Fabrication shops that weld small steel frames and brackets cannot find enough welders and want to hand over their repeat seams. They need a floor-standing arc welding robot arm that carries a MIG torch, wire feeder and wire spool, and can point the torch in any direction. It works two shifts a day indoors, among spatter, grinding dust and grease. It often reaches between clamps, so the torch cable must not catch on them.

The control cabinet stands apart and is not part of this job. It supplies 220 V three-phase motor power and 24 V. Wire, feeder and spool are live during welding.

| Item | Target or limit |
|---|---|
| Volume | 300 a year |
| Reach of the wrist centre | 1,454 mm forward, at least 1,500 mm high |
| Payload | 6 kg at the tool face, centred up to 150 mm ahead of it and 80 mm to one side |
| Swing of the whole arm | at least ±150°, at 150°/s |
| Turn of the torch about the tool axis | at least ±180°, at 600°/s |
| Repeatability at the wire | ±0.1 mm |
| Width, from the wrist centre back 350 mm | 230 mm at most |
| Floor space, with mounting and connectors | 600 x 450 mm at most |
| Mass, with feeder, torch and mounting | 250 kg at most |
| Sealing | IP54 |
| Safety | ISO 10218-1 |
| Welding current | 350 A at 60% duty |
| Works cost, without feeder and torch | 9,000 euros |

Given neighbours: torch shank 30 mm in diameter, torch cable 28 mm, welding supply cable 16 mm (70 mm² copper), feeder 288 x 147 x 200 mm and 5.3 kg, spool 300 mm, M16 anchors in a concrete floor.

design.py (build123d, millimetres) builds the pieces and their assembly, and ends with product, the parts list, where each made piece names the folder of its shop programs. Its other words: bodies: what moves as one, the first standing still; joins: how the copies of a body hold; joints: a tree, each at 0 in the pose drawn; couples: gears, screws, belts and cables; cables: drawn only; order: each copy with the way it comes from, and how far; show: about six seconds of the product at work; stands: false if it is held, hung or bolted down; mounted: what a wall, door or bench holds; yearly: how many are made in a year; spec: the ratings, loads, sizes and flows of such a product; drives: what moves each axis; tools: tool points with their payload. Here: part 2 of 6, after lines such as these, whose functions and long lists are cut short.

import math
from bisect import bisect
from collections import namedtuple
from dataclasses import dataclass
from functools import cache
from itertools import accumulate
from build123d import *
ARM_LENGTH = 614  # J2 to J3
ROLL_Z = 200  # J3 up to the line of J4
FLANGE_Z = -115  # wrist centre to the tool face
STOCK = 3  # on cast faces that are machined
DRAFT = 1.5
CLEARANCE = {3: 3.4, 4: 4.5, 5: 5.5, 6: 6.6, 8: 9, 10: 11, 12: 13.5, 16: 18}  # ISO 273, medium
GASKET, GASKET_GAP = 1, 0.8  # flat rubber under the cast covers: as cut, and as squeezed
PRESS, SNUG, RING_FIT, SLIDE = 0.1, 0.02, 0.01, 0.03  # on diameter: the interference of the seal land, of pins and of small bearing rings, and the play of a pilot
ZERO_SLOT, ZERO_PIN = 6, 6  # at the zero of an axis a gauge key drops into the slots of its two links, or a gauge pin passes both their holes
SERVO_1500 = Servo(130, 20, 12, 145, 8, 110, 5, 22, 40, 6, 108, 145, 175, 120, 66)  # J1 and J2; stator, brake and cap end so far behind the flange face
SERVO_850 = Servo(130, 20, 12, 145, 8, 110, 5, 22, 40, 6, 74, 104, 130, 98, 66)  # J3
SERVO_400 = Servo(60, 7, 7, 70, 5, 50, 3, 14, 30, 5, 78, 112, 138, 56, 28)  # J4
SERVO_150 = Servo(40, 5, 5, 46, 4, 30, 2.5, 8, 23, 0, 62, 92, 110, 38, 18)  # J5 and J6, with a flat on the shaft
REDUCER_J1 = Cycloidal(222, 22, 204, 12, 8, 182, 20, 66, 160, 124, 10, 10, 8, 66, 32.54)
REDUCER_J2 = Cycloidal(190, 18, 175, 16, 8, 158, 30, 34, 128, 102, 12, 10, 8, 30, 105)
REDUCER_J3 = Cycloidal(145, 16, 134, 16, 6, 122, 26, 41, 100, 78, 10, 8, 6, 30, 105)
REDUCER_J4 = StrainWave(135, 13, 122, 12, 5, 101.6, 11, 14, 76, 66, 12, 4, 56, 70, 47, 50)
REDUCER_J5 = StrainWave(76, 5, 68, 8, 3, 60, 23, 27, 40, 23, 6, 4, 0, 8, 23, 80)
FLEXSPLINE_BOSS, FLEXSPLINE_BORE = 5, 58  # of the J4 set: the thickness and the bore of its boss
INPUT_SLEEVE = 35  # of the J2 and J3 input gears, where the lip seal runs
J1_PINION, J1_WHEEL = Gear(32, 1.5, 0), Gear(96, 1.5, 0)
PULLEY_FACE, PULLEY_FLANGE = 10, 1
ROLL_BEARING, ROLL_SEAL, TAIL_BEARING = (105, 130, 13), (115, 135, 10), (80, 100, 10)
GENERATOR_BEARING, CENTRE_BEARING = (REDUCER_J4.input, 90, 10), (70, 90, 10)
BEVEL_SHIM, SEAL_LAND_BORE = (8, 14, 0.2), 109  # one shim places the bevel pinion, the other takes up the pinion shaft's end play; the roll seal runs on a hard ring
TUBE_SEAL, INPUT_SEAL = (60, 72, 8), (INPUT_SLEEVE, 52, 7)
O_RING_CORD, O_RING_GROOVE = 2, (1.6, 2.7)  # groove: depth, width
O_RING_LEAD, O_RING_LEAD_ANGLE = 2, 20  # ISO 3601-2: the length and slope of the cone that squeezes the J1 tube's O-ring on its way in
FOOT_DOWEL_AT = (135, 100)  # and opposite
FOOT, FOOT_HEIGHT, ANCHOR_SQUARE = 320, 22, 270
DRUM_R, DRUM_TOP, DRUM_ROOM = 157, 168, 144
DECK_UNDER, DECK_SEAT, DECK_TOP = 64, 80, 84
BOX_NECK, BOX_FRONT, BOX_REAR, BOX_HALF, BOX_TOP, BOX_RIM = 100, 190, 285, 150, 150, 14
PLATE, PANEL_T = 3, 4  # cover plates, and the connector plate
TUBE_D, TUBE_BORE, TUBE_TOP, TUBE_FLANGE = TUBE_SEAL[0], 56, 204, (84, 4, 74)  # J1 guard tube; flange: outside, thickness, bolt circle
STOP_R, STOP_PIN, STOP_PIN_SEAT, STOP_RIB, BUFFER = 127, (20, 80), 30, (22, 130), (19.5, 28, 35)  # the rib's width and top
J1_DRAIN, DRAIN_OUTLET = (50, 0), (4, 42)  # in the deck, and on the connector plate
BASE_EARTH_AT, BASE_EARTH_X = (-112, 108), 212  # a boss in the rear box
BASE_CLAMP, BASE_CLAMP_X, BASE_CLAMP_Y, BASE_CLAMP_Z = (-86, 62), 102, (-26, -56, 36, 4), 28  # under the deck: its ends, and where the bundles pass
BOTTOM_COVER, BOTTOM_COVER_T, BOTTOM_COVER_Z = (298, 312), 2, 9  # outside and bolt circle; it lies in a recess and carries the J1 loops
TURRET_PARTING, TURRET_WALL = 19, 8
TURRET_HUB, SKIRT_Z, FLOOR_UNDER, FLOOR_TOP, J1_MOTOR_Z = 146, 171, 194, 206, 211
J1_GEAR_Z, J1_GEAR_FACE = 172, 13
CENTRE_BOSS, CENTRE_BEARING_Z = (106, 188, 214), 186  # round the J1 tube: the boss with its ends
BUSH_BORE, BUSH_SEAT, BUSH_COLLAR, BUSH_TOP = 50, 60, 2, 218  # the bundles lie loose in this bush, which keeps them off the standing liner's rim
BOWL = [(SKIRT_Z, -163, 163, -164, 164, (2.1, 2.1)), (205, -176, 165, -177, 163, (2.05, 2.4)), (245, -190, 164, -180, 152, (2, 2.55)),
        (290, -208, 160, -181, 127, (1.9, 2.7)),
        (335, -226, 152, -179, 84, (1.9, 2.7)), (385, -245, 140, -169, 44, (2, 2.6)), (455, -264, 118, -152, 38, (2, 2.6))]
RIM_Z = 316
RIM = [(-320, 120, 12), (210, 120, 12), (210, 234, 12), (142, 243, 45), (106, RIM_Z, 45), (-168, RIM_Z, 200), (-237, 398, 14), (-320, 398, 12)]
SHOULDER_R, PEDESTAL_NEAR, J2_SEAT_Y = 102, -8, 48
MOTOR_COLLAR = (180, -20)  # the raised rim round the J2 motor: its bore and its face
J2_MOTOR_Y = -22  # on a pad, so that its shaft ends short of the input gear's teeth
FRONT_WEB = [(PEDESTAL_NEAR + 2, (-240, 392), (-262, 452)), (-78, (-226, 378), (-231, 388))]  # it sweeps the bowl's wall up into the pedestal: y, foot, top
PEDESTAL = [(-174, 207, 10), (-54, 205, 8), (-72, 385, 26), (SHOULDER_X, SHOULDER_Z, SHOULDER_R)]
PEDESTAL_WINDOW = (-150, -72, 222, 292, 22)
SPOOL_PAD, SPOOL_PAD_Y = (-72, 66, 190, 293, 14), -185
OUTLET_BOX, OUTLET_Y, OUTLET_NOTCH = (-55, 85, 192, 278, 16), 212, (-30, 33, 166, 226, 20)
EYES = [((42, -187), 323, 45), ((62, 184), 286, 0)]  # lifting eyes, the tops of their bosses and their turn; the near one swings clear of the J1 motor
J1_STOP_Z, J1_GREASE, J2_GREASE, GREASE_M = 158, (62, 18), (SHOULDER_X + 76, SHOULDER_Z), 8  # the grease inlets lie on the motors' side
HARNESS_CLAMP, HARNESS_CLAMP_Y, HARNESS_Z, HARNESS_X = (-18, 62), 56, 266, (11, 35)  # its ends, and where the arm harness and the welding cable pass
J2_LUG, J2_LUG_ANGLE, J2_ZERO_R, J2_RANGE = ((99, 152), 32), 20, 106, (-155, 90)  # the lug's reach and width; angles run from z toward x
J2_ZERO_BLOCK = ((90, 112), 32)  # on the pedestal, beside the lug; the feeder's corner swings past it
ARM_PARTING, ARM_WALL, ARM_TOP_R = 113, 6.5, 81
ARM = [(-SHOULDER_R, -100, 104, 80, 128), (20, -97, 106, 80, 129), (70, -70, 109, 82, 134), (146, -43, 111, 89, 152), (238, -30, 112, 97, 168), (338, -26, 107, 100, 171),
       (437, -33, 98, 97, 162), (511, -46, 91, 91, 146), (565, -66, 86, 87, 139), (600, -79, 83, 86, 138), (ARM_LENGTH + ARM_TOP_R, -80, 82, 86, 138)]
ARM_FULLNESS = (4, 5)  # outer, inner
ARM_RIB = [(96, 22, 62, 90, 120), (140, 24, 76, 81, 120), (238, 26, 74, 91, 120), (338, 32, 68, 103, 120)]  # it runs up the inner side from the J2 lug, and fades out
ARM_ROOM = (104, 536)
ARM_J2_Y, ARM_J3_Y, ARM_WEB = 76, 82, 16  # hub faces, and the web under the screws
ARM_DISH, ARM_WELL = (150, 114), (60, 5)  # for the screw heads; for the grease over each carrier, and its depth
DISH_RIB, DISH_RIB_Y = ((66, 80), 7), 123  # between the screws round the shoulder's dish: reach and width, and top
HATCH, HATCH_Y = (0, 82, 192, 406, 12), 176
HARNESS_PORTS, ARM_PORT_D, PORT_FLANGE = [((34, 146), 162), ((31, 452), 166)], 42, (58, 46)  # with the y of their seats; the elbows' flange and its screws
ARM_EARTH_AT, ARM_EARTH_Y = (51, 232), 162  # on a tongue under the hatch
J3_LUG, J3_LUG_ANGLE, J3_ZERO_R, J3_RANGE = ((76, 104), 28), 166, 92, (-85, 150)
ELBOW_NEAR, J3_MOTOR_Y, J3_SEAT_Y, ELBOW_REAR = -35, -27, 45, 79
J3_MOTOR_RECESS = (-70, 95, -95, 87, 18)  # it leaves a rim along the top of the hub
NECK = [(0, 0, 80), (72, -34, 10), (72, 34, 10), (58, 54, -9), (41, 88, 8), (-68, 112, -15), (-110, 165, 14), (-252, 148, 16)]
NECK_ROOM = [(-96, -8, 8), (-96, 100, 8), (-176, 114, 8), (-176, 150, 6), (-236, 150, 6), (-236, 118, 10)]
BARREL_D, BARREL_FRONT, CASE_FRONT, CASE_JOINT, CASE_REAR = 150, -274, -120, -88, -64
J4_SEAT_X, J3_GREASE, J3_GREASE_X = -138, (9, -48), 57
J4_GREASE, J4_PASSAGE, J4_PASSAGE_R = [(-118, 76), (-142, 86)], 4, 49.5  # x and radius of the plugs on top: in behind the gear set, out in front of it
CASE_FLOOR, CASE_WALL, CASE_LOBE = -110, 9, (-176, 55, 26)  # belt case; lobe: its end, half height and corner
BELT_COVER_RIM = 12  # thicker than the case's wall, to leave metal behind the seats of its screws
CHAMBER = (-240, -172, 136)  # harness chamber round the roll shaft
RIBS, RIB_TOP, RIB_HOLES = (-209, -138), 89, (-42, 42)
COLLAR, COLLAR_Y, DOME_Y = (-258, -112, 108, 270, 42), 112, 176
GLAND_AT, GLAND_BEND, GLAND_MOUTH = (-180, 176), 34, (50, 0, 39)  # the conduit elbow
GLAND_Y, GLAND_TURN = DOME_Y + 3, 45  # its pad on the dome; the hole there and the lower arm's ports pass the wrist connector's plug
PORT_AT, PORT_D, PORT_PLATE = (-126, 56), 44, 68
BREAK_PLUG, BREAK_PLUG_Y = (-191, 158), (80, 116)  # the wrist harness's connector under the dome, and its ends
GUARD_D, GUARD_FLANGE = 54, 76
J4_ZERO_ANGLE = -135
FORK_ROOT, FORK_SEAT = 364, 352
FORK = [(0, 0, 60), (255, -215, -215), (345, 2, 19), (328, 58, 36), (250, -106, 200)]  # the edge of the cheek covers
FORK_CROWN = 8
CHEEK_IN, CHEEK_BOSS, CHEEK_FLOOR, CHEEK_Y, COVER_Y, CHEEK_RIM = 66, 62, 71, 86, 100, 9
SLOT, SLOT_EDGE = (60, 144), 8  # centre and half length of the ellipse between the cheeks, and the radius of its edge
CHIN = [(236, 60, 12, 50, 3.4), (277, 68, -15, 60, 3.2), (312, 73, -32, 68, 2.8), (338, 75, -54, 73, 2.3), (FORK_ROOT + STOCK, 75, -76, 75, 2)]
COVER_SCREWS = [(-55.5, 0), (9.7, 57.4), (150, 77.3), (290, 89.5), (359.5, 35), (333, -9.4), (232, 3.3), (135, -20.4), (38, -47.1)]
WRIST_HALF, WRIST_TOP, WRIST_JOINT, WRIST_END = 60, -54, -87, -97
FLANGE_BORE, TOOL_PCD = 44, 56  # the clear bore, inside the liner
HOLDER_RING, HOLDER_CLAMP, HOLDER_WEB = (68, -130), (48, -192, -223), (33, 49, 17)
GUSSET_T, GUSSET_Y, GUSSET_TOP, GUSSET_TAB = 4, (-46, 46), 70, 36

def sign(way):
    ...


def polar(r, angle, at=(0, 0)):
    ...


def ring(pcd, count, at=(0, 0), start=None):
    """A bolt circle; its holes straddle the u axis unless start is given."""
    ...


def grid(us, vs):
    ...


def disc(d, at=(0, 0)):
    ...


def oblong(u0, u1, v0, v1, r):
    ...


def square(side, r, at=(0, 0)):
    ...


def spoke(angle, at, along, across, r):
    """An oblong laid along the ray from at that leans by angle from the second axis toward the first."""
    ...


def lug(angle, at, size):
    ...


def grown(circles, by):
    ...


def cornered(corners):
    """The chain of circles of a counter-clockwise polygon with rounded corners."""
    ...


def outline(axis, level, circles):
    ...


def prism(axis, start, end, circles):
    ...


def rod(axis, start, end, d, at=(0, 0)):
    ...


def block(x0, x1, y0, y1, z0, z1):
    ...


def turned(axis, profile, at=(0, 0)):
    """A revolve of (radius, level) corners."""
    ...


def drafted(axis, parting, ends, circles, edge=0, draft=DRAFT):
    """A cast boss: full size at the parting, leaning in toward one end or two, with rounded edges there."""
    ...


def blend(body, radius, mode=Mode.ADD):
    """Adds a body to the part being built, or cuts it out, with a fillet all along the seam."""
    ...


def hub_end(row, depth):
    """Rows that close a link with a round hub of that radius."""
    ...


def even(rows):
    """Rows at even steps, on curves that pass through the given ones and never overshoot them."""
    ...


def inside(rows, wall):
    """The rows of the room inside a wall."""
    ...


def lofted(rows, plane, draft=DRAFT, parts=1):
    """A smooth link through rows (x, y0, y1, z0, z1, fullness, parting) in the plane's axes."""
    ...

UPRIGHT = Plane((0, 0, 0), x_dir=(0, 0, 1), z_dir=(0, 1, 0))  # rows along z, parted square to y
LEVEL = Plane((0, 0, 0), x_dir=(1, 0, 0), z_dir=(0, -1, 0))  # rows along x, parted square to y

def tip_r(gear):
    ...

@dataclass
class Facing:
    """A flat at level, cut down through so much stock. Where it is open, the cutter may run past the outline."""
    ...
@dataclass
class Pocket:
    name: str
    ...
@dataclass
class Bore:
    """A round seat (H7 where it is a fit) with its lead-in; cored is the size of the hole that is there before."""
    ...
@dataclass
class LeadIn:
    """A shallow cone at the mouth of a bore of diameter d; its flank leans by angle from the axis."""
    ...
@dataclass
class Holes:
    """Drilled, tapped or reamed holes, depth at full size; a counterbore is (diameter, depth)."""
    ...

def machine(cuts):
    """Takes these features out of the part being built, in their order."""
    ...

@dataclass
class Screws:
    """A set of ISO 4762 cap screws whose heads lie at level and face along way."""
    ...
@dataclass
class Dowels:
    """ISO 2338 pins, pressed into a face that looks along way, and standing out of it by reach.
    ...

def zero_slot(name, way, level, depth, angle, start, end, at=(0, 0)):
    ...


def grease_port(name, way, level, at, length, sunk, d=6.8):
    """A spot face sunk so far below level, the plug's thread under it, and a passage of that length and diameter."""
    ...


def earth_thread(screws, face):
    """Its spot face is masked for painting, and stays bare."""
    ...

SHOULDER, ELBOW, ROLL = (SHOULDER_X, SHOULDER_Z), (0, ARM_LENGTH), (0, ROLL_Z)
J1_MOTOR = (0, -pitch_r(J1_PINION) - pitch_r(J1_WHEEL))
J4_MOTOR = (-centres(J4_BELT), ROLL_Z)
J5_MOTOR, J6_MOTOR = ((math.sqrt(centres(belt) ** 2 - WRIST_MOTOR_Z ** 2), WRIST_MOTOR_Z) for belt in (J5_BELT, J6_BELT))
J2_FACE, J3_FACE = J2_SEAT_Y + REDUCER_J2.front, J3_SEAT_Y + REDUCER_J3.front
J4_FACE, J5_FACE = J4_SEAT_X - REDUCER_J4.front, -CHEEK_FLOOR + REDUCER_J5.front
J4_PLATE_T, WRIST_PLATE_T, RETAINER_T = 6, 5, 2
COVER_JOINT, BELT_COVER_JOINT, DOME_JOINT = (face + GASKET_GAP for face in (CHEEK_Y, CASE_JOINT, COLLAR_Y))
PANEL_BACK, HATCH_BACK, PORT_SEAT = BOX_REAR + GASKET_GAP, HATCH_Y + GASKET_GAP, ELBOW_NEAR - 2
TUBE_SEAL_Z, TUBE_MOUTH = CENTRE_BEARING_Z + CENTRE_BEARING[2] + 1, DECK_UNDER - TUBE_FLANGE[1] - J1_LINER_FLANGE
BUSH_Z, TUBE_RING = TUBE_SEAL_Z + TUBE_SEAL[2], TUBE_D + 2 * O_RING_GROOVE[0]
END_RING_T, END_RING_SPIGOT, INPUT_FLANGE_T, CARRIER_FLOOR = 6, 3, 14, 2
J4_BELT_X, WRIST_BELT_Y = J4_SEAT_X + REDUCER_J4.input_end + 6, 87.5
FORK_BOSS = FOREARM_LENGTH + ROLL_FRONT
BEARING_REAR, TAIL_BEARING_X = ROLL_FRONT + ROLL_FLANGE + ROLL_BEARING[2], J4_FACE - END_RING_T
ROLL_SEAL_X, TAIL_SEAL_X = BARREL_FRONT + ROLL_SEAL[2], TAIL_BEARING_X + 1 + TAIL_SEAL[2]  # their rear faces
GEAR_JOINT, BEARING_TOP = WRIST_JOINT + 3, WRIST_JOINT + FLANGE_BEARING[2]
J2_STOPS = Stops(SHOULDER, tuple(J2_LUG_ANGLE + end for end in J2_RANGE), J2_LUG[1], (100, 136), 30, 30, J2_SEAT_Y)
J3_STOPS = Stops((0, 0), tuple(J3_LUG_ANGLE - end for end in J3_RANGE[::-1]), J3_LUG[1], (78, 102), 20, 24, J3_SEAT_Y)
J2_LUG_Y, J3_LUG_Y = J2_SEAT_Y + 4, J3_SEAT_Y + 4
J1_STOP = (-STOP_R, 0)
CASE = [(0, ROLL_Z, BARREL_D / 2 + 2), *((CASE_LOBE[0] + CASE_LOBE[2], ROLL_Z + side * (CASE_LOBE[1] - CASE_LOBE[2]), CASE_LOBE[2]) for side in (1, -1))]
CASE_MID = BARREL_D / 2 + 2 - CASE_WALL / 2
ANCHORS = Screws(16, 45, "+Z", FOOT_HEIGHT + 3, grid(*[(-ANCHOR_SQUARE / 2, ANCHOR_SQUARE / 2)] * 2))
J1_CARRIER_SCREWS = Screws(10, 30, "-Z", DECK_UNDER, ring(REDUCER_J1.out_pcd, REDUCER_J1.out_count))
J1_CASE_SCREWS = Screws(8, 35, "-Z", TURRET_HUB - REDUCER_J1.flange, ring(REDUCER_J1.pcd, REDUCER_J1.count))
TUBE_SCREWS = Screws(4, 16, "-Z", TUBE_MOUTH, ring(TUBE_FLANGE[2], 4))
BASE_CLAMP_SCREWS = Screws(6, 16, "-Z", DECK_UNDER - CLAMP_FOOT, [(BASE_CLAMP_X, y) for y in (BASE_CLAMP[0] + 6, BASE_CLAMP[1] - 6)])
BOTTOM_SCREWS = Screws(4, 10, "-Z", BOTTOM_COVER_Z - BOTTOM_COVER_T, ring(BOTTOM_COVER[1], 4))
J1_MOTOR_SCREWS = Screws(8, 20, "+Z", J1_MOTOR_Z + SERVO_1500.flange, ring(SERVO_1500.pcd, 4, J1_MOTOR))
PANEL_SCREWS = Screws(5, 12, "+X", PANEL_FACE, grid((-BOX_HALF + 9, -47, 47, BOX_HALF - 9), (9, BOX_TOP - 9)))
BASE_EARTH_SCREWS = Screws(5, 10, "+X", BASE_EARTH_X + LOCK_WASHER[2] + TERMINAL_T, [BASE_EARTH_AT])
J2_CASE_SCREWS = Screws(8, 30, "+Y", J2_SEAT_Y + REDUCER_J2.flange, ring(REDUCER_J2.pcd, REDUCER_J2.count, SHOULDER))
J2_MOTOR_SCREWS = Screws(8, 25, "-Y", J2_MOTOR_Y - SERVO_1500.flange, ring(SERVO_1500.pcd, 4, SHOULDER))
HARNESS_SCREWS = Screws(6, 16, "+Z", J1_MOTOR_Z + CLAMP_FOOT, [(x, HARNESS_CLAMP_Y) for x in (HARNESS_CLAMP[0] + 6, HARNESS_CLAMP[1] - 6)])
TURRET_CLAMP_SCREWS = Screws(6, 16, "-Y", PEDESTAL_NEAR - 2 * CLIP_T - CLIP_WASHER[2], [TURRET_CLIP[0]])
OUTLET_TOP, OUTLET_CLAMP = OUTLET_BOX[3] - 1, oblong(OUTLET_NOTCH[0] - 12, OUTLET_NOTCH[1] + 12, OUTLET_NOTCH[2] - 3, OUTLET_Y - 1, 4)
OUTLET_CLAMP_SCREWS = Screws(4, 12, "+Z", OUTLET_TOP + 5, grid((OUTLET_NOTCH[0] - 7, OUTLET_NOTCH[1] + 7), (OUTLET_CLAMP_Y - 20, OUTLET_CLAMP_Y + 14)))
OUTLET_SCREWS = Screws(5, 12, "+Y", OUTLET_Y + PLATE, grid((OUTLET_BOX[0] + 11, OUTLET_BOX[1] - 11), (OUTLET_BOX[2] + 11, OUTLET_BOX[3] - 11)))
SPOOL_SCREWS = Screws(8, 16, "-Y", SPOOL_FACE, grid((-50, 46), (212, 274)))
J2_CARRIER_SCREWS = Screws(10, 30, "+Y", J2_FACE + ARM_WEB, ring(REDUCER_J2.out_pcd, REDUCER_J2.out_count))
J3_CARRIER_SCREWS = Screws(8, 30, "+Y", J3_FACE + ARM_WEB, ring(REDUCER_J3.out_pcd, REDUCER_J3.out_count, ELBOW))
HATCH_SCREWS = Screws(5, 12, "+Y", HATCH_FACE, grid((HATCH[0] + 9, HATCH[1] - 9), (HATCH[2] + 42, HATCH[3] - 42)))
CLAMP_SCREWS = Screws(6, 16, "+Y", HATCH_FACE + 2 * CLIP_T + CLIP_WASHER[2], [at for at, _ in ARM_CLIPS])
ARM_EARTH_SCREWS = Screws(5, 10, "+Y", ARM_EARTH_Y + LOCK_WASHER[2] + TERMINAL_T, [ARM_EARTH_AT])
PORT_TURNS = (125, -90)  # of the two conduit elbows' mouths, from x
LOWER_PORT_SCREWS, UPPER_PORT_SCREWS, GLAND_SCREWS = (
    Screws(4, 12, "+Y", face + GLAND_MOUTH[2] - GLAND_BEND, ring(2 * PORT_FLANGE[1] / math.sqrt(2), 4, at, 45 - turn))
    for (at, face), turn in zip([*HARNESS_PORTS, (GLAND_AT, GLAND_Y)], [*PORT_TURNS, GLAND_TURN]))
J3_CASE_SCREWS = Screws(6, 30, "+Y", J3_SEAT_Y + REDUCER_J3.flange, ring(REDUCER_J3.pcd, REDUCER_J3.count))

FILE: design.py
J3_MOTOR_SCREWS = Screws(8, 25, "-Y", J3_MOTOR_Y - SERVO_850.flange, ring(SERVO_850.pcd, 4))
PORT_SCREWS = Screws(4, 12, "-Y", PORT_SEAT - GASKET_GAP - PLATE, ring(PORT_PLATE - 12, 6, PORT_AT))
BREAK_PLUG_SCREWS = Screws(4, 12, "+Y", BREAK_PLUG_Y[0] + 4, [(CHAMBER[1] + 10, BREAK_PLUG[1] + v) for v in (-10, 10)])
DOME_SCREWS = Screws(5, 45, "+Y", COLLAR_Y + 35,
                     [(COLLAR[0] + 8, 160), (COLLAR[0] + 8, 218), (COLLAR[1] - 8, 160), (COLLAR[1] - 8, 218), (-185, COLLAR[2] + 8), (-185, COLLAR[3] - 8)])
J4_CASE_SCREWS = Screws(5, 40, "+X", J4_SEAT_X + REDUCER_J4.flange + INPUT_FLANGE_T, ring(REDUCER_J4.pcd, REDUCER_J4.count, ROLL))
ROLL_SCREWS = Screws(4, 25, "+X", J4_FACE + FLEXSPLINE_BOSS + CARRIER_FLOOR, ring(REDUCER_J4.out_pcd, REDUCER_J4.out_count, ROLL))
J4_PULLEY_SCREWS = Screws(3, 20, "+X", J4_BELT_X + PULLEY_FACE / 2, ring(64, 6, ROLL))
J4_PLATE_SCREWS = Screws(4, 14, "+X", CASE_FLOOR + J4_PLATE_T, grid((J4_MOTOR[0] - 8, J4_MOTOR[0] + 16), (ROLL_Z - 38, ROLL_Z + 38)))
J4_MOTOR_SCREWS = Screws(5, 12, "-X", CASE_FLOOR - SERVO_400.flange, ring(SERVO_400.pcd, 4, J4_MOTOR))
CASE_SCREWS = Screws(4, 16, "+X", CASE_JOINT + 8,
                     [*(polar(CASE_MID, a, ROLL) for a in (-90, -30, 30, 90)), *((-145, ROLL_Z + side * 51.2) for side in (1, -1)),
                      (CASE_LOBE[0] + CASE_WALL / 2, ROLL_Z)])
GUARD_SCREWS = Screws(4, 12, "+X", CASE_REAR + 6, ring(66, 4, ROLL))
GUSSET_SCREWS = Screws(8, 20, "+X", ELBOW_REAR + GUSSET_T, grid((-19, 19), (-25, 25)))
FEEDER_SCREWS = Screws(6, 20, "-Z", GUSSET_TOP - GUSSET_T, grid((125, 225), (GUSSET_Y[0] + 22, GUSSET_Y[1] - 22)))
TAIL_SCREWS = Screws(6, 30, "-Z", GUSSET_TOP - 14, [(330, -55), (330, 30)])
FORK_SCREWS = Screws(5, 35, "-X", FORK_SEAT, ring(63, 8))
J5_CASE_SCREWS = Screws(3, 12, "-Y", -CHEEK_FLOOR - REDUCER_J5.flange, ring(REDUCER_J5.pcd, REDUCER_J5.count))
RETAINER_SCREWS = Screws(3, 8, "+Y", CHEEK_FLOOR + RETAINER_T, ring(76, 4))
PLATE_SLOTS = grid((-29, 29), (-9, 9))
J5_PLATE_SCREWS, J6_PLATE_SCREWS = (Screws(4, 12, way, sign(way) * (CHEEK_FLOOR + WRIST_PLATE_T), [(u + du, v + dv) for du, dv in PLATE_SLOTS])
                                    for way, (u, v) in (("-Y", J5_MOTOR), ("+Y", J6_MOTOR)))
J5_MOTOR_SCREWS, J6_MOTOR_SCREWS = (Screws(4, 10, way, -sign(way) * (CHEEK_FLOOR - SERVO_150.flange), ring(SERVO_150.pcd, 2, at, 45))
                                    for way, at in (("+Y", J5_MOTOR), ("-Y", J6_MOTOR)))
NEAR_COVER_SCREWS, FAR_COVER_SCREWS = (Screws(4, 12, way, sign(way) * (COVER_JOINT + 4), COVER_SCREWS) for way in ("-Y", "+Y"))
J5_OUTPUT_SCREWS = Screws(4, 16, "+Y", J5_FACE + 8, ring(REDUCER_J5.out_pcd, REDUCER_J5.out_count))
TRUNNION_SCREWS = Screws(4, 20, "+Y", CHEEK_FLOOR, [polar(20.5, a) for a in (-20, 50, 130, 200)])
CAP_SCREWS = Screws(4, 14, "-Z", WRIST_END + 4.5, ring(104, 8))
FLANGE_SCREWS = Screws(3, 25, "-Z", FLANGE_Z + 12, ring(54, 8))
HOLDER_SCREWS = Screws(4, 20, "-Z", HOLDER_RING[1], ring(TOOL_PCD, 4))
PINCH_SCREWS = Screws(5, 16, "-Y", -8, [(-21.5, z) for z in (HOLDER_CLAMP[1] - 8, HOLDER_CLAMP[2] + 8)])
CLAMPING_HOLES = ring(230, 4)  # they hold the base on the mill, and afterwards drain it through sintered plugs
GREASE_HOLES = [ring(42, 2, at, 0) for at in ((0, 0), ELBOW)]  # the grease leaves J2 and J3 here, on the output side; they also hold the lower arm on the mill
TOOL_DOWEL_HOLES = ring(TOOL_PCD, 2, start=0)
TOOL_DOWELS = Dowels(4, 10, "-Z", FLANGE_Z, 5, TOOL_DOWEL_HOLES[:1])
TOOL_DIAMOND_DOWELS = Dowels(4, 10, "-Z", FLANGE_Z, 5, TOOL_DOWEL_HOLES[1:], TOOL_DOWEL_HOLES[0])
FOOT_DOWELS = Dowels(10, 30, "+Z", 0, 13, [FOOT_DOWEL_AT])
FOOT_DIAMOND_DOWELS = Dowels(10, 30, "+Z", 0, 13, [(-FOOT_DOWEL_AT[0], -FOOT_DOWEL_AT[1])], FOOT_DOWEL_AT)
# Each carrier is centred by its pilot and clocked by one diamond pin; its screws carry the torque by friction.
J1_DOWELS = Dowels(REDUCER_J1.dowel, 20, "+Z", DECK_SEAT, 10, [(REDUCER_J1.out_pcd / 2, 0)], (0, 0))
J2_DOWELS = Dowels(REDUCER_J2.dowel, 20, "-Y", J2_FACE, 10, [(REDUCER_J2.out_pcd / 2, 0)], (0, 0))
J3_DOWELS = Dowels(REDUCER_J3.dowel, 18, "-Y", J3_FACE, 10, [(REDUCER_J3.out_pcd / 2, ARM_LENGTH)], ELBOW)
J4_DOWELS = Dowels(4, 20, "-Z", END_RING_T + END_RING_SPIGOT, 13, [(REDUCER_J4.out_pcd / 2, 0)], (0, 0))  # in the roll shaft's frame
FORK_DOWELS = Dowels(4, 12, "+X", FORK_BOSS, 6, [(0, -42)])
J5_DOWELS = Dowels(4, 10, "-Y", J5_FACE, 5, ring(32, 2, start=0))  # they bear 96 N m without the screws' friction
J6_DOWELS = Dowels(3, 10, "+Z", GEAR_JOINT, 4, [(0, 27)])


# ================================================================ base: grey iron
@cache
def base_skin():
    with BuildPart() as skin:
        add(drafted("Z", -STOCK, FOOT_HEIGHT, grown(square(FOOT, 24), 0.5), edge=3))
        add(drafted("Z", FOOT_HEIGHT - 1, DRUM_TOP + STOCK, disc(2 * DRUM_R)))
        add(drafted("Z", FOOT_HEIGHT - 1, BOX_TOP - 6, oblong(60, BOX_FRONT + 20, -BOX_NECK, BOX_NECK, 12), edge=6))
        fillet(skin.edges().filter_by_position(Axis.Z, FOOT_HEIGHT - 0.1, FOOT_HEIGHT + 0.1).filter_by(lambda e: e.geom_type == GeomType.CIRCLE and e.radius > 100), 2)
        add(drafted("Z", -STOCK, FOOT_HEIGHT, oblong(120, BOX_FRONT + 20, -BOX_NECK - 3, BOX_NECK + 3, 12)))
        add(drafted("Z", -STOCK, BOX_TOP, oblong(BOX_FRONT, BOX_REAR + 20, -BOX_HALF - 4, BOX_HALF + 4, 14), edge=3))
        add(block(BOX_REAR + STOCK, 400, -200, 200, -10, 200), mode=Mode.SUBTRACT)
        add([drafted("Z", FOOT_HEIGHT - 1, FOOT_HEIGHT + STOCK, disc(36, p)) for p in ANCHORS.points])
    return skin.part


@cache
def base_upper_room():
    """Round the J1 reducer, with the deck's boss and the stop rib left standing."""
    with BuildPart() as room:
        add(drafted("Z", DRUM_TOP + 30, DECK_SEAT - 2, disc(2 * DRUM_ROOM + 2), edge=6))
        add(drafted("Z", DECK_UNDER, DECK_TOP + STOCK, disc(REDUCER_J1.carrier + 22)), mode=Mode.SUBTRACT)
        width, top = STOP_RIB
        add(drafted("Z", top, DECK_UNDER, oblong(STOP_R - 10, DRUM_R, -width / 2, width / 2, 6), draft=-DRAFT), mode=Mode.SUBTRACT)
    return room.part


BASE_CLAMP_PAD = oblong(BASE_CLAMP_X - 9, BASE_CLAMP_X + 9, *BASE_CLAMP, 8)
BOTTOM_OUTLINE = [circle for p in BOTTOM_SCREWS.points for circle in (*disc(BOTTOM_COVER[0]), (*p, 10))]
BOX_THROAT = oblong(-BOX_NECK + 12, BOX_NECK - 12, 8, DECK_UNDER - 2, 8)
BOX_WINDOW = oblong(-BOX_HALF + BOX_RIM + 2, BOX_HALF - BOX_RIM - 2, BOX_RIM + 2, BOX_TOP - BOX_RIM - 2, 8)


@cache
def base_lower_room():
    """The way of the harness, from under the deck to the connector plate."""
    with BuildPart() as room:
        add(drafted("Z", -30, DECK_UNDER + 2, disc(2 * DRUM_ROOM + 2), edge=6))
        add(drafted("Z", DECK_UNDER + 8, DECK_UNDER - STOCK, disc(REDUCER_J1.carrier)), mode=Mode.SUBTRACT)
        add(prism("X", 100, BOX_FRONT + 15, BOX_THROAT))
        add(prism("Z", DECK_UNDER + 8, DECK_UNDER - STOCK, BASE_CLAMP_PAD), mode=Mode.SUBTRACT)
        add(prism("X", DRUM_R + 6, BOX_FRONT + 16, oblong(-BOX_NECK + 13, BOX_NECK - 13, 9, BOX_TOP - 16, 8)))
        add(prism("X", BOX_FRONT + 11, BOX_REAR - 14, oblong(-BOX_HALF + 8, BOX_HALF - 8, 8, BOX_TOP - 8, 8)))
        add(prism("X", BOX_REAR - 20, BOX_REAR + 10, BOX_WINDOW))
        add(drafted("X", BOX_FRONT + 8, BASE_EARTH_X + STOCK, disc(20, BASE_EARTH_AT)), mode=Mode.SUBTRACT)
    return room.part


BASE_CUTS = [
    Holes("Clamping holes", "+Z", DECK_SEAT, CLAMPING_HOLES, 8, DECK_SEAT - DECK_UNDER, through=True),
    Facing("Underside", "-Z", 0, oblong(-FOOT / 2 - 3, BOX_REAR + 6, -FOOT / 2 - 3, FOOT / 2 + 3, 3)),
    Pocket("Recess for the bottom cover", "-Z", 0, BOTTOM_COVER_Z, grown(BOTTOM_OUTLINE, 1)),
    BOTTOM_SCREWS.tapped("Bottom cover", BOTTOM_COVER_Z),
    Facing("Seat of the carrier screws", "-Z", DECK_UNDER, disc(REDUCER_J1.carrier + 6), open=False),
    J1_CARRIER_SCREWS.clear("Carrier screws", DECK_TOP + STOCK),
    Bore("Seat of the guard tube's O-ring", "-Z", DECK_UNDER, O_RING_LEAD + O_RING_GROOVE[1], TUBE_RING, fit=False),
    LeadIn("Lead-in of the O-ring", "-Z", DECK_UNDER, O_RING_LEAD, TUBE_RING, O_RING_LEAD_ANGLE),
    TUBE_SCREWS.tapped("Guard tube", DECK_UNDER),
    Holes("J1 grease outlet", "-Z", DECK_UNDER, [J1_DRAIN], GREASE_M, DECK_TOP + STOCK - DECK_UNDER, "tap", True),
    FOOT_DOWELS.holes("Round dowel of the floor plate", SLIDE),
    FOOT_DIAMOND_DOWELS.holes("Diamond dowel of the floor plate", SLIDE),
    Facing("Seat of the cable clamp", "-Z", DECK_UNDER, grown(BASE_CLAMP_PAD, 3), open=False),
    BASE_CLAMP_SCREWS.tapped("Cable clamp", DECK_UNDER, through=DECK_SEAT - 2 - DECK_UNDER),
    Facing("Top of the drum", "+Z", DRUM_TOP, disc(2 * DRUM_R + 2)),
    Facing("Top of the deck", "+Z", DECK_TOP, disc(REDUCER_J1.carrier + 26), open=False),
    Bore("Seat of the J1 carrier", "+Z", DECK_TOP, DECK_TOP - DECK_SEAT, REDUCER_J1.carrier),
    Bore("Seat of the guard tube", "+Z", DECK_SEAT, DECK_SEAT - DECK_UNDER + 1, TUBE_D),
    Pocket("Channel from the reducer's bore to the grease outlet", "+Z", DECK_SEAT, 4, [(*J1_DRAIN, 4.5), (REDUCER_J1.bore / 2, 0, 4.5)]),
    zero_slot("J1", "+Z", DRUM_TOP, 8, 180, DRUM_ROOM + 4, DRUM_R + 6),
    J1_DOWELS.seats("J1 dowel"),
    Holes("Anchor bolts", "-Z", 0, ANCHORS.points, CLEARANCE[16], FOOT_HEIGHT + STOCK, through=True),
    *(Bore("Seat of an anchor washer", "+Z", FOOT_HEIGHT + STOCK, STOCK, 38, p, fit=False) for p in ANCHORS.points),
    Facing("Face for the connector plate", "+X", BOX_REAR, oblong(-BOX_HALF - 8, BOX_HALF + 8, -4, BOX_TOP + 4, 3)),
    PANEL_SCREWS.tapped("Connector plate", BOX_REAR),
    earth_thread(BASE_EARTH_SCREWS, BASE_EARTH_X),
]


def make_base():
    with BuildPart() as base:
        add(base_skin())
        add([base_upper_room(), base_lower_room()], mode=Mode.SUBTRACT)
        machine(BASE_CUTS)
    return base.part


# ================================================================ turret: ductile iron
BOWL_ROWS, BOWL_PARTS = [(*row, TURRET_PARTING) for row in BOWL], 2
HARNESS_PAD = oblong(HARNESS_CLAMP[0] - 1, HARNESS_CLAMP[1] + 1, HARNESS_CLAMP_Y - 9, HARNESS_CLAMP_Y + 9, 8)  # high enough to keep its threads out of the grease
STOP_BOSS = [(-STOP_R, -7, 14), (-REDUCER_J1.od / 2 + 8, -14, 6), (-REDUCER_J1.od / 2 + 8, 14, 6), (-STOP_R, 7, 14)]


@cache
def turret_skin():
    with BuildPart() as skin:
        add(lofted(BOWL_ROWS, UPRIGHT, parts=BOWL_PARTS))
        blend(drafted("Y", -120, SPOOL_PAD_Y - STOCK, grown(oblong(*SPOOL_PAD), 2), edge=2), 4)
        blend(drafted("Y", 60, OUTLET_Y + STOCK, grown(oblong(*OUTLET_BOX), 4), edge=2), 8)
        add(drafted("Y", TURRET_PARTING, (-220, 220), cornered(RIM)), mode=Mode.INTERSECT)
        add(turned("Z", [(0, TURRET_HUB - STOCK), (REDUCER_J1.od / 2, TURRET_HUB - STOCK), (REDUCER_J1.od / 2, SKIRT_Z + 2), (0, SKIRT_Z + 2)]))
        add([rod("Z", J1_STOP_Z, SKIRT_Z + 3, 76, J1_MOTOR), prism("Z", J1_STOP_Z, SKIRT_Z + 3, STOP_BOSS)])
    return skin.part


@cache
def turret_rooms():
    """The open bowl with the harness outlet; under the floor, the gear chamber and the recess in the skirt"""
    with BuildPart() as bowl:
        add(lofted(inside(BOWL_ROWS, TURRET_WALL), UPRIGHT, parts=BOWL_PARTS))
        add(block(-300, 300, -300, 300, 0, FLOOR_TOP), mode=Mode.SUBTRACT)
        add(prism("Y", TURRET_PARTING + 4, 220, cornered([(-310, 390, 8), (-190, RIM_Z - 22, 140), (-48, RIM_Z - 9, 4), (-48, 470, 4), (-310, 470, 4)])),
            mode=Mode.SUBTRACT)
        add(prism("Y", 70, OUTLET_Y + 10, oblong(OUTLET_NOTCH[0] - 4, OUTLET_NOTCH[1] + 4, FLOOR_TOP + 1, OUTLET_BOX[3] - 7, 10)))
    with BuildPart() as under:
        add(turned("Z", [(REDUCER_J1.od / 2 + 1, SKIRT_Z - 10), (153, SKIRT_Z - 10), (153, FLOOR_UNDER - 4), (149, FLOOR_UNDER), (REDUCER_J1.od / 2 + 5, FLOOR_UNDER),
                         (REDUCER_J1.od / 2 + 1, FLOOR_UNDER - 4)]))
        add([rod("Z", 100, 200, 78, J1_MOTOR), prism("Z", 100, 200, grown(STOP_BOSS, 1))], mode=Mode.SUBTRACT)
        add(drafted("Z", TURRET_HUB - 10, FLOOR_UNDER, disc(2 * tip_r(J1_WHEEL) + 22), edge=4))
        add(rod("Z", J1_GEAR_Z - 5, FLOOR_UNDER - 1, 2 * tip_r(J1_PINION) + 9, J1_MOTOR))
        add(drafted("Z", FLOOR_UNDER + 2, CENTRE_BOSS[1], disc(CENTRE_BOSS[0])), mode=Mode.SUBTRACT)
    return bowl.part, under.part

@cache
def turret_bosses():
    """The pedestal that carries J2, and what else stands in the bowl."""
    with BuildPart() as pedestal:
        add(drafted("Y", TURRET_PARTING, (PEDESTAL_NEAR, J2_SEAT_Y - 2), PEDESTAL, edge=4))
        add(prism("Y", -20, 60, oblong(*PEDESTAL_WINDOW)), mode=Mode.SUBTRACT)
        add(drafted("Y", TURRET_PARTING, J2_SEAT_Y + STOCK, disc(REDUCER_J2.od + 4, SHOULDER)))
        add(J2_STOPS.bosses(TURRET_PARTING))
        add(drafted("Y", TURRET_PARTING, (TURRET_PARTING - 3, J2_SEAT_Y - 1), lug(J2_LUG_ANGLE, SHOULDER, J2_ZERO_BLOCK), edge=2))
        bore, face = MOTOR_COLLAR
        add(drafted("Y", TURRET_PARTING, face, disc(2 * SHOULDER_R - 1, SHOULDER), edge=4))
        add(drafted("Y", face - 1, PEDESTAL_NEAR, disc(bore, SHOULDER), edge=2, draft=5), mode=Mode.SUBTRACT)
        add(drafted("Y", TURRET_PARTING, J2_MOTOR_Y - STOCK, square(SERVO_1500.frame + 2, 22, SHOULDER)))
        add(Solid.make_loft([outline("Y", y, [(*foot, 5), (*top, 5)]) for y, foot, top in FRONT_WEB]))
        add(drafted("Y", J2_SEAT_Y + 10, J2_SEAT_Y - REDUCER_J2.back + 2, disc(REDUCER_J2.body - 6, SHOULDER), edge=3), mode=Mode.SUBTRACT)
    motor_pad = prism("Z", FLOOR_TOP - 2, J1_MOTOR_Z + STOCK, square(SERVO_1500.frame - 4, 22, J1_MOTOR))
    eyes = [drafted("Y", start, y + math.copysign(10.5, y), oblong(x - 13, x + 13, top - depth, top + STOCK, 6), edge=3)
            for ((x, y), top, _), start, depth in zip(EYES, (-162, 104), (26, 22))]
    tube_boss = rod("Z", FLOOR_TOP - 2, CENTRE_BOSS[2], TUBE_SEAL[1] + 12)
    return [pedestal.part, motor_pad, tube_boss, prism("Z", FLOOR_TOP - 2, J1_MOTOR_Z + STOCK, HARNESS_PAD), *eyes]


TURRET_CUTS = [
    Facing("Seat of the J1 case", "-Z", TURRET_HUB, disc(REDUCER_J1.od + 4)),
    Bore("Pilot of the J1 case", "-Z", TURRET_HUB, REDUCER_J1.back + 1, REDUCER_J1.body, cored=2 * tip_r(J1_WHEEL) + 19),
    Bore("Seat of the centre gear's bearing", "-Z", CENTRE_BOSS[1], TUBE_SEAL_Z - 1 - CENTRE_BOSS[1], CENTRE_BEARING[1]),
    Bore("Seat of the tube seal", "-Z", TUBE_SEAL_Z - 1, TUBE_SEAL[2] + BUSH_COLLAR + 1, TUBE_SEAL[1]),
    J1_CASE_SCREWS.tapped("J1 case", TURRET_HUB),
    Bore("Seat of the J1 stop pin", "-Z", J1_STOP_Z, STOP_PIN_SEAT, STOP_PIN[0] - 2 * SNUG, J1_STOP),
    zero_slot("J1", "-Z", SKIRT_Z, 8, 180, DRUM_R - 7, DRUM_R + 14),
    Bore("Seat of the tube bush", "+Z", CENTRE_BOSS[2], CENTRE_BOSS[2] - BUSH_Z - BUSH_COLLAR + 1, BUSH_SEAT, fit=False),
    Facing("Seat of the J1 motor", "+Z", J1_MOTOR_Z, square(SERVO_1500.frame + 1, 22, J1_MOTOR), open=False),
    Bore("Pilot of the J1 motor", "+Z", J1_MOTOR_Z, SERVO_1500.pilot_length + 1, SERVO_1500.pilot, J1_MOTOR),
    Bore("Way of the J1 pinion", "+Z", J1_MOTOR_Z - SERVO_1500.pilot_length - 1, 13, 2 * tip_r(J1_PINION) + 5, J1_MOTOR, fit=False),
    J1_MOTOR_SCREWS.tapped("J1 motor", J1_MOTOR_Z),
    Facing("Seat of the harness clamp", "+Z", J1_MOTOR_Z, grown(HARNESS_PAD, 3), open=False),
    HARNESS_SCREWS.tapped("Harness clamp", J1_MOTOR_Z),
    Holes("J1 grease inlet", "+Z", FLOOR_TOP, [J1_GREASE], GREASE_M, FLOOR_TOP - FLOOR_UNDER, "tap", True, (15, 1)),
    *(Holes("Lifting eye", "+Z", top + STOCK, [p], 10, 19 + STOCK, "tap", counterbore=(38, STOCK)) for p, top, _ in EYES),
    Pocket("Notch for the harness", "+Z", OUTLET_BOX[3] + 4, 14, oblong(*OUTLET_NOTCH)),
    Facing("Seat of the outlet clamp", "+Z", OUTLET_TOP, grown(OUTLET_CLAMP, 2.5), open=False),
    OUTLET_CLAMP_SCREWS.tapped("Outlet clamp", OUTLET_TOP),
    Facing("Seat of the J2 case", "+Y", J2_SEAT_Y, disc(REDUCER_J2.od + 8, SHOULDER), open=False),
    Bore("Pilot of the J2 case", "+Y", J2_SEAT_Y, REDUCER_J2.back + 2, REDUCER_J2.body, SHOULDER),
    Bore("Seat of the J2 input seal", "+Y", J2_SEAT_Y - REDUCER_J2.back - 2, 16, INPUT_SEAL[1], SHOULDER),
    Bore("Way of the J2 input gear", "+Y", 0, -J2_MOTOR_Y - 2, INPUT_SLEEVE + 7, SHOULDER, fit=False),
    J2_CASE_SCREWS.tapped("J2 case", J2_SEAT_Y),
    *J2_STOPS.cuts("J2 stop"),
    Holes("Zero hole of J2", "+Y", J2_SEAT_Y - 1, [polar(J2_ZERO_R, 90 - J2_LUG_ANGLE, SHOULDER)], ZERO_PIN, J2_SEAT_Y - TURRET_PARTING + 2, "ream", True),
    Facing("Face of the outlet box", "+Y", OUTLET_Y, grown(oblong(*OUTLET_BOX), 4)),
    OUTLET_SCREWS.tapped("Outlet cover", OUTLET_Y),
    Facing("Seat of the J2 motor", "-Y", J2_MOTOR_Y, square(SERVO_1500.frame + 2, 22, SHOULDER), open=False),
    Bore("Pilot of the J2 motor", "-Y", J2_MOTOR_Y, SERVO_1500.pilot_length + 1, SERVO_1500.pilot, SHOULDER),
    J2_MOTOR_SCREWS.tapped("J2 motor", J2_MOTOR_Y),
    *grease_port("J2 grease inlet", "-Y", PEDESTAL_NEAR, J2_GREASE, J2_SEAT_Y - REDUCER_J2.back - PEDESTAL_NEAR - 3, 1),
    TURRET_CLAMP_SCREWS.tapped("Cable clamp", PEDESTAL_NEAR),
    Facing("Pad of the spool bracket", "-Y", SPOOL_PAD_Y, grown(oblong(*SPOOL_PAD), 3.5), open=False),
    SPOOL_SCREWS.tapped("Spool bracket", SPOOL_PAD_Y),
]


@cache
def turret_casting():
    with BuildPart() as casting:
        add(turret_skin())
        add(turret_rooms(), mode=Mode.SUBTRACT)
        add(turret_bosses())
    return casting.part


def make_turret():
    with BuildPart() as turret:
        add(turret_casting())
        machine(TURRET_CUTS)
    return turret.part


# ================================================================ lower arm: ductile iron
ARM_ROWS = [(*row, ARM_FULLNESS, ARM_PARTING) for row in ARM]
HATCH_WINDOW = oblong(HATCH[0] + 16, HATCH[1] - 16, HATCH[2] + 24, HATCH[3] - 24, 14)


def port_flange(at, turn, wider):
    half = PORT_FLANGE[0] / 2 + wider
    return spoke(turn, at, (-half, half), (-half, half), 7 + wider)


@cache
def arm_skin():
    with BuildPart() as skin:
        add(lofted([*hub_end(ARM_ROWS[0], SHOULDER_R), *ARM_ROWS[1:-1], *hub_end(ARM_ROWS[-1], -ARM_TOP_R)[::-1]], UPRIGHT))
        add(lofted([(*row, (2, 2), ARM_PARTING) for row in ARM_RIB], UPRIGHT))
        add(drafted("Y", ARM_PARTING - 8, ARM_J2_Y - STOCK, disc(REDUCER_J2.carrier + 30)))
        add(drafted("Y", ARM_PARTING - 8, ARM_J3_Y - STOCK, disc(REDUCER_J3.carrier + 24, ELBOW)))
        add(drafted("Y", ARM_PARTING - 8, J2_LUG_Y, lug(J2_LUG_ANGLE, (0, 0), J2_LUG), edge=2))
        add(drafted("Y", ARM_PARTING - 8, J3_LUG_Y, lug(J3_LUG_ANGLE, ELBOW, J3_LUG), edge=2))
        add(drafted("Y", 135, HATCH_Y + STOCK, grown(oblong(*HATCH), 1)))
        add([drafted("Y", 130, face + STOCK, port_flange(at, turn, 1)) for (at, face), turn in zip(HARNESS_PORTS, PORT_TURNS)])
        for at, d, face in zip(((0, 0), ELBOW), ARM_DISH, (J2_FACE, J3_FACE)):
            add(drafted("Y", ARM_J2_Y - 6, face + ARM_WELL[1], disc(ARM_WELL[0] + 2, at), edge=3, draft=5), mode=Mode.SUBTRACT)
            add(drafted("Y", 150, face + ARM_WEB + STOCK, disc(d + 8, at), edge=5, draft=5), mode=Mode.SUBTRACT)
        reach, width = DISH_RIB
        add([drafted("Y", J2_FACE + ARM_WEB, DISH_RIB_Y, spoke(angle, (0, 0), reach, (-width / 2, width / 2), 3), edge=1.5)
             for angle in range(0, 360, 360 // REDUCER_J2.out_count)])
    return skin.part


@cache
def arm_room():
    """The hollow for the harness, with the hatch and the two ports."""
    rows = [r for r in even(inside(ARM_ROWS[1:-1], ARM_WALL)) if ARM_ROOM[0] < r[0] < ARM_ROOM[1]]
    with BuildPart() as room:
        add(lofted(rows, UPRIGHT))
        add(drafted("Y", 125, HATCH_Y + 25, HATCH_WINDOW))
        add([drafted("Y", 125, HATCH_Y + 20, disc(ARM_PORT_D + 2, at)) for at, _ in HARNESS_PORTS])
        u, v = ARM_EARTH_AT
        add(prism("Y", ARM_EARTH_Y - 14, ARM_EARTH_Y + STOCK, oblong(u - 10, u + 25, v - 30, v + 10, 9)), mode=Mode.SUBTRACT)
    return room.part


ARM_CUTS = [
    *(Holes("Grease holes", "+Y", face + ARM_WEB + STOCK, points, GREASE_M, ARM_WEB + STOCK - ARM_WELL[1], "tap", True, (15, STOCK))
      for face, points in zip((J2_FACE, J3_FACE), GREASE_HOLES)),
    Facing("Shoulder hub", "-Y", ARM_J2_Y, disc(REDUCER_J2.carrier + 34), open=False),
    Bore("Seat of the J2 carrier", "-Y", ARM_J2_Y, J2_FACE - ARM_J2_Y, REDUCER_J2.carrier),
    Facing("Elbow hub", "-Y", ARM_J3_Y, disc(REDUCER_J3.carrier + 28, ELBOW), open=False),
    Bore("Seat of the J3 carrier", "-Y", ARM_J3_Y, J3_FACE - ARM_J3_Y, REDUCER_J3.carrier, ELBOW),
    J2_DOWELS.seats("J2 dowel"),
    J3_DOWELS.seats("J3 dowel"),
    Holes("Zero hole of J2", "-Y", J2_LUG_Y, [polar(J2_ZERO_R, 90 - J2_LUG_ANGLE)], ZERO_PIN, 12, "ream"),
    Holes("Zero hole of J3", "-Y", J3_LUG_Y, [polar(J3_ZERO_R, 90 - J3_LUG_ANGLE, ELBOW)], ZERO_PIN, 12, "ream"),
    J2_CARRIER_SCREWS.clear("J2 carrier screws", ARM_J2_Y, top=J2_CARRIER_SCREWS.level + STOCK),
    J3_CARRIER_SCREWS.clear("J3 carrier screws", ARM_J3_Y, top=J3_CARRIER_SCREWS.level + STOCK),
    Facing("Face of the hatch", "+Y", HATCH_Y, grown(oblong(*HATCH), 4)),
    HATCH_SCREWS.tapped("Hatch", HATCH_Y),
    CLAMP_SCREWS.tapped("Cable clamps", HATCH_Y),
    earth_thread(ARM_EARTH_SCREWS, ARM_EARTH_Y),
    *(Facing("Seat of a conduit elbow", "+Y", face, port_flange(at, turn, 3), open=False) for (at, face), turn in zip(HARNESS_PORTS, PORT_TURNS)),
    *(screws.tapped("Conduit elbow", face) for screws, (_, face) in zip((LOWER_PORT_SCREWS, UPPER_PORT_SCREWS), HARNESS_PORTS)),
]


def make_lower_arm():
    with BuildPart() as arm:
        add(arm_skin())
        add(arm_room(), mode=Mode.SUBTRACT)
        machine(ARM_CUTS)
    return arm.part


# ================================================================ elbow housing and its covers: aluminium
@cache
def elbow_skin():
    with BuildPart() as case:  # the belt case, whose front leans for draft
        add(prism("X", CASE_FRONT - 6, CASE_JOINT + STOCK, CASE))
        add([Solid.extrude(Face(Wire.make_polygon([(CASE_FRONT - 5, 0, 0), (CASE_FRONT, y, 0), (-150, y, 0), (-150, 0, 0)])), (0, 0, 300)) for y in (-200, 200)],
            mode=Mode.SUBTRACT)
    with BuildPart() as skin:
        add(rod("X", BARREL_FRONT - STOCK, CASE_FRONT + 8, BARREL_D, ROLL))
        blend(drafted("Y", 0, (ELBOW_NEAR, J3_SEAT_Y - 2), NECK, edge=5), 8)
        for x in RIBS:
            blend(drafted("Y", 0, (-58, 58), oblong(x - 12, x + 12, ROLL_Z + 30, ROLL_Z + RIB_TOP + 1, 8), edge=5), 4)
        add(case.part)
        add(drafted("Y", 0, COLLAR_Y + STOCK, grown(oblong(*COLLAR), 3)))
        add(drafted("Y", 0, J3_SEAT_Y + STOCK, disc(REDUCER_J3.od + 5)))
        add(J3_STOPS.bosses(0))
        add(drafted("Y", 0, (-3, J3_SEAT_Y - 1), lug(J3_LUG_ANGLE, (0, 0), ((J3_LUG[0][0] - 8, J3_LUG[0][1]), J3_LUG[1])), edge=2))  # the zero block
        add(drafted("Y", 0, (J3_MOTOR_Y - STOCK, J3_SEAT_Y - 8), disc(22, J3_MOTOR_SCREWS.points[0])))
        add(drafted("Y", 0, PORT_SEAT - STOCK, disc(PORT_PLATE + 3, PORT_AT)))
        add(drafted("Y", J3_SEAT_Y + 10, J3_SEAT_Y - REDUCER_J3.back + 1, disc(REDUCER_J3.body - 5), edge=3), mode=Mode.SUBTRACT)
        add(drafted("Y", J3_SEAT_Y, 1, disc(REDUCER_J3.body - 18), edge=5), mode=Mode.SUBTRACT)
    return skin.part


@cache
def elbow_room():
    """Barrel, belt case, collar and neck are one hollow."""
    front, rear, d = CHAMBER
    with BuildPart() as room:
        add(turned("X", [(0, BARREL_FRONT - 10), (58, BARREL_FRONT - 10), (58, front), (d / 2 - 4, front), (d / 2, front + 4), (d / 2, rear - 4), (d / 2 - 4, rear),
                         (44, rear), (44, TAIL_SEAL_X + STOCK), (50, TAIL_SEAL_X + STOCK), (50, J4_SEAT_X + STOCK), (64, J4_SEAT_X + STOCK), (64, CASE_FLOOR + 6),
                         (0, CASE_FLOOR + 6)], ROLL))
        add(prism("X", CASE_FLOOR + STOCK, CASE_JOINT + 10, grown(CASE, -CASE_WALL - 2)))
        add(prism("Y", 20, 84, oblong(front + 2, rear - 2, COLLAR[2] + 14, COLLAR[3] - 14, 30)))
        add(drafted("Y", BREAK_PLUG_Y[0] + STOCK, COLLAR_Y + 25, grown(oblong(*COLLAR), -13.5)))
        add(prism("Y", ELBOW_NEAR + 7, J3_SEAT_Y - 9, cornered(NECK_ROOM)))
        add(drafted("Y", -10, ELBOW_NEAR - 25, disc(PORT_D + 1, PORT_AT)))
    return room.part


ELBOW_CUTS = [
    Facing("Joint of the belt case", "+X", CASE_JOINT, grown(CASE, 1), open=False),
    Pocket("Floor of the belt case", "+X", CASE_JOINT, CASE_JOINT - CASE_FLOOR, grown(CASE, -CASE_WALL)),
    Bore("Seat of the J4 circular spline", "+X", CASE_FLOOR, CASE_FLOOR - J4_SEAT_X, REDUCER_J4.od, ROLL, cored=124),
    Bore("Room for the flexspline", "+X", J4_SEAT_X, J4_SEAT_X - TAIL_SEAL_X, 108, ROLL, cored=84, fit=False),
    Bore("Seat of the tail bearing and seal", "+X", TAIL_SEAL_X, TAIL_SEAL_X - TAIL_BEARING_X + TAIL_BEARING[2], TAIL_BEARING[1] - 2 * SNUG, ROLL, cored=84),
    Bore("Shoulder of the tail bearing", "+X", TAIL_BEARING_X - TAIL_BEARING[2], 5, TAIL_BEARING[1] - 6, ROLL, cored=84, fit=False),
    Pocket("Window for the J4 motor", "+X", CASE_FLOOR, 16, oblong(J4_MOTOR[0] - 33, J4_MOTOR[0] + 33, ROLL_Z - 31, ROLL_Z + 31, 6.5)),
    J4_CASE_SCREWS.tapped("J4 reducer", J4_SEAT_X),
    J4_PLATE_SCREWS.tapped("J4 motor plate", CASE_FLOOR, through=13),
    CASE_SCREWS.tapped("Belt cover", CASE_JOINT),
    Facing("Pad of the feeder bracket", "+X", ELBOW_REAR, oblong(-46, 52, -52, 52, 3)),
    GUSSET_SCREWS.tapped("Feeder bracket", ELBOW_REAR),
    *grease_port("J3 grease inlet", "+X", ELBOW_REAR, J3_GREASE, J3_GREASE_X - 10, ELBOW_REAR - J3_GREASE_X),
    Facing("Front of the barrel", "-X", BARREL_FRONT, disc(BARREL_D + 10, ROLL)),
    zero_slot("J4", "-X", BARREL_FRONT, 8, J4_ZERO_ANGLE, BARREL_D / 2 - 5, BARREL_D / 2 + 8, ROLL),
    Bore("Seat of the roll seal", "-X", BARREL_FRONT, ROLL_SEAL[2], ROLL_SEAL[1], ROLL, cored=112),
    Bore("Seat of the roll bearing", "-X", ROLL_SEAL_X, BEARING_REAR - ROLL_SEAL_X, ROLL_BEARING[1] - 3 * SNUG, ROLL, cored=112),
    Bore("Shoulder of the roll bearing", "-X", BEARING_REAR, CHAMBER[0] - BEARING_REAR + 1, ROLL_BEARING[1] - 7, ROLL, cored=112, fit=False),
    Facing("Seat of the J3 case", "+Y", J3_SEAT_Y, disc(REDUCER_J3.od + 8), open=False),
    Bore("Pilot of the J3 case", "+Y", J3_SEAT_Y, REDUCER_J3.back + 2, REDUCER_J3.body, cored=98),
    Bore("Seat of the J3 input seal", "+Y", 1, 18, INPUT_SEAL[1]),
    Bore("Way of the J3 input gear", "+Y", -17, 19, INPUT_SLEEVE + 7, fit=False),
    J3_CASE_SCREWS.tapped("J3 case", J3_SEAT_Y),
    *J3_STOPS.cuts("J3 stop"),
    Holes("Zero hole of J3", "+Y", J3_SEAT_Y - 1, [polar(J3_ZERO_R, 90 - J3_LUG_ANGLE)], ZERO_PIN, J3_SEAT_Y + 2, "ream", True),
    Facing("Seat of the wrist connector", "+Y", BREAK_PLUG_Y[0], oblong(CHAMBER[1] - 12, CHAMBER[1] + 20, BREAK_PLUG[1] - 19, BREAK_PLUG[1] + 19, 6.5), open=False),
    BREAK_PLUG_SCREWS.tapped("Wrist connector", BREAK_PLUG_Y[0]),
    Facing("Joint of the side dome", "+Y", COLLAR_Y, grown(oblong(*COLLAR), 4)),
    DOME_SCREWS.tapped("Side dome", COLLAR_Y),
    Pocket("Seat of the J3 motor", "-Y", ELBOW_NEAR, J3_MOTOR_Y - ELBOW_NEAR, oblong(*J3_MOTOR_RECESS)),
    Bore("Pilot of the J3 motor", "-Y", J3_MOTOR_Y, SERVO_850.pilot_length + 1, SERVO_850.pilot),
    J3_MOTOR_SCREWS.tapped("J3 motor", J3_MOTOR_Y),
    Facing("Seat of the cable plate", "-Y", PORT_SEAT, disc(PORT_PLATE + 6, PORT_AT), open=False),
    PORT_SCREWS.tapped("Cable plate", PORT_SEAT, through=9),
    Holes("Threads in the ribs", "+Z", ROLL_Z + RIB_TOP + 1, grid(RIBS, RIB_HOLES), 6, 10, "tap"),
    Holes("J4 grease inlet", "+Z", ROLL_Z + J4_GREASE[0][1] + 1, [(J4_GREASE[0][0], 0)], GREASE_M, 10, "tap", True, (15, 1)),
    *grease_port("J4 grease outlet", "+Z", ROLL_Z + RIB_TOP + 1, (J4_GREASE[1][0], 0), 33, RIB_TOP + 1 - J4_GREASE[1][1], J4_PASSAGE),
]


def make_elbow_housing():
    with BuildPart() as elbow:
        add(elbow_skin())
        add(elbow_room(), mode=Mode.SUBTRACT)
        machine(ELBOW_CUTS)
    return elbow.part


@cache
def belt_cover_skin():
    with BuildPart() as skin:
        add(drafted("X", BELT_COVER_JOINT - STOCK, CASE_REAR - 1, CASE, edge=9, draft=3))
        add(drafted("X", CASE_REAR - 4, CASE_REAR + STOCK, disc(GUARD_FLANGE + 4, ROLL)))
    return skin.part


def belt_cover_room():
    return drafted("X", BELT_COVER_JOINT - STOCK - 1, CASE_REAR - 7, grown(CASE, -BELT_COVER_RIM), edge=4, draft=3)


BELT_COVER_CUTS = [
    Facing("Joint face", "-X", BELT_COVER_JOINT, grown(CASE, 3)),
    Facing("Seat of the guard tube's flange", "+X", CASE_REAR, disc(GUARD_FLANGE + 8, ROLL)),
    Bore("Seat of the guard tube", "+X", CASE_REAR, 8, GUARD_D, ROLL),
    GUARD_SCREWS.tapped("Guard tube", CASE_REAR, through=7),
    *CASE_SCREWS.scallops("Seat of a cover screw", CASE_REAR, CASE),
    CASE_SCREWS.clear("Cover screws", BELT_COVER_JOINT),
]


def make_belt_cover():
    with BuildPart() as cover:
        add(belt_cover_skin())
        add(belt_cover_room(), mode=Mode.SUBTRACT)
        machine(BELT_COVER_CUTS)
    return cover.part


def dome_skin():
    with BuildPart() as skin:
        add(drafted("Y", DOME_JOINT - STOCK, DOME_Y, oblong(*COLLAR), edge=32, draft=4))
        add(drafted("Y", DOME_Y - 4, GLAND_Y + STOCK, port_flange(GLAND_AT, GLAND_TURN, 1), draft=4))
    return skin.part


def dome_room():
    return drafted("Y", DOME_JOINT - STOCK - 1, DOME_Y - 5, grown(oblong(*COLLAR), -13), edge=22, draft=3)


DOME_CUTS = [
    Facing("Joint face", "-Y", DOME_JOINT, grown(oblong(*COLLAR), 3)),
    Facing("Seat of the conduit gland", "+Y", GLAND_Y, port_flange(GLAND_AT, GLAND_TURN, 3)),
    Bore("Hole for the harness and its plugs", "+Y", GLAND_Y, 12, ARM_PORT_D, GLAND_AT, fit=False),
    GLAND_SCREWS.tapped("Conduit gland", GLAND_Y, through=9),
    *DOME_SCREWS.scallops("Seat of a dome screw", DOME_Y - 4, oblong(*COLLAR)),
    DOME_SCREWS.clear("Dome screws", DOME_JOINT),
]


def make_side_dome():
    with BuildPart() as dome:
        add(dome_skin())
        add(dome_room(), mode=Mode.SUBTRACT)
        machine(DOME_CUTS)
    return dome.part


# ================================================================ forearm and cheek covers: aluminium
def cheek_gap(wider):
    """Between the cheeks, half an ellipse at its rear."""
    (x, length), half = SLOT, CHEEK_IN + wider
    sides = Wire.make_polygon([(x, half, -90), (-90, half, -90), (-90, -half, -90), (x, -half, -90)], close=False)
    return Solid.extrude(Face(Wire([Edge.make_ellipse(length + wider, half, Plane((x, 0, -90)), -90, 90), *sides.edges()])), (0, 0, 210))


@cache
def forearm_skin():
    edge = CHEEK_Y + STOCK
    with BuildPart() as skin:
        for side in (-1, 1):  # each half falls from the crown to its cheek
            add(Solid.make_loft([outline("Y", side * y, grown(FORK, by)) for y, by in ((0, FORK_CROWN), (edge / 2, FORK_CROWN * 0.68), (edge, 0))]))
        blend(cheek_gap(0), SLOT_EDGE, Mode.SUBTRACT)
        add([drafted("Y", side * (CHEEK_IN + 1), side * CHEEK_BOSS, disc(108), draft=20) for side in (-1, 1)])
        add(lofted([(x, low, high, -half, half, (n, n), 0) for x, half, low, high, n in CHIN], LEVEL))
        add(rod("X", FORK_ROOT - 5, FORK_BOSS + STOCK, SEAL_LAND_BORE + 2 * STOCK))
        for side in (-1, 1):  # belt pockets
            add(drafted("Y", side * (edge + 1), side * (CHEEK_FLOOR + STOCK), grown(FORK, -CHEEK_RIM - 2)), mode=Mode.SUBTRACT)
    return skin.part
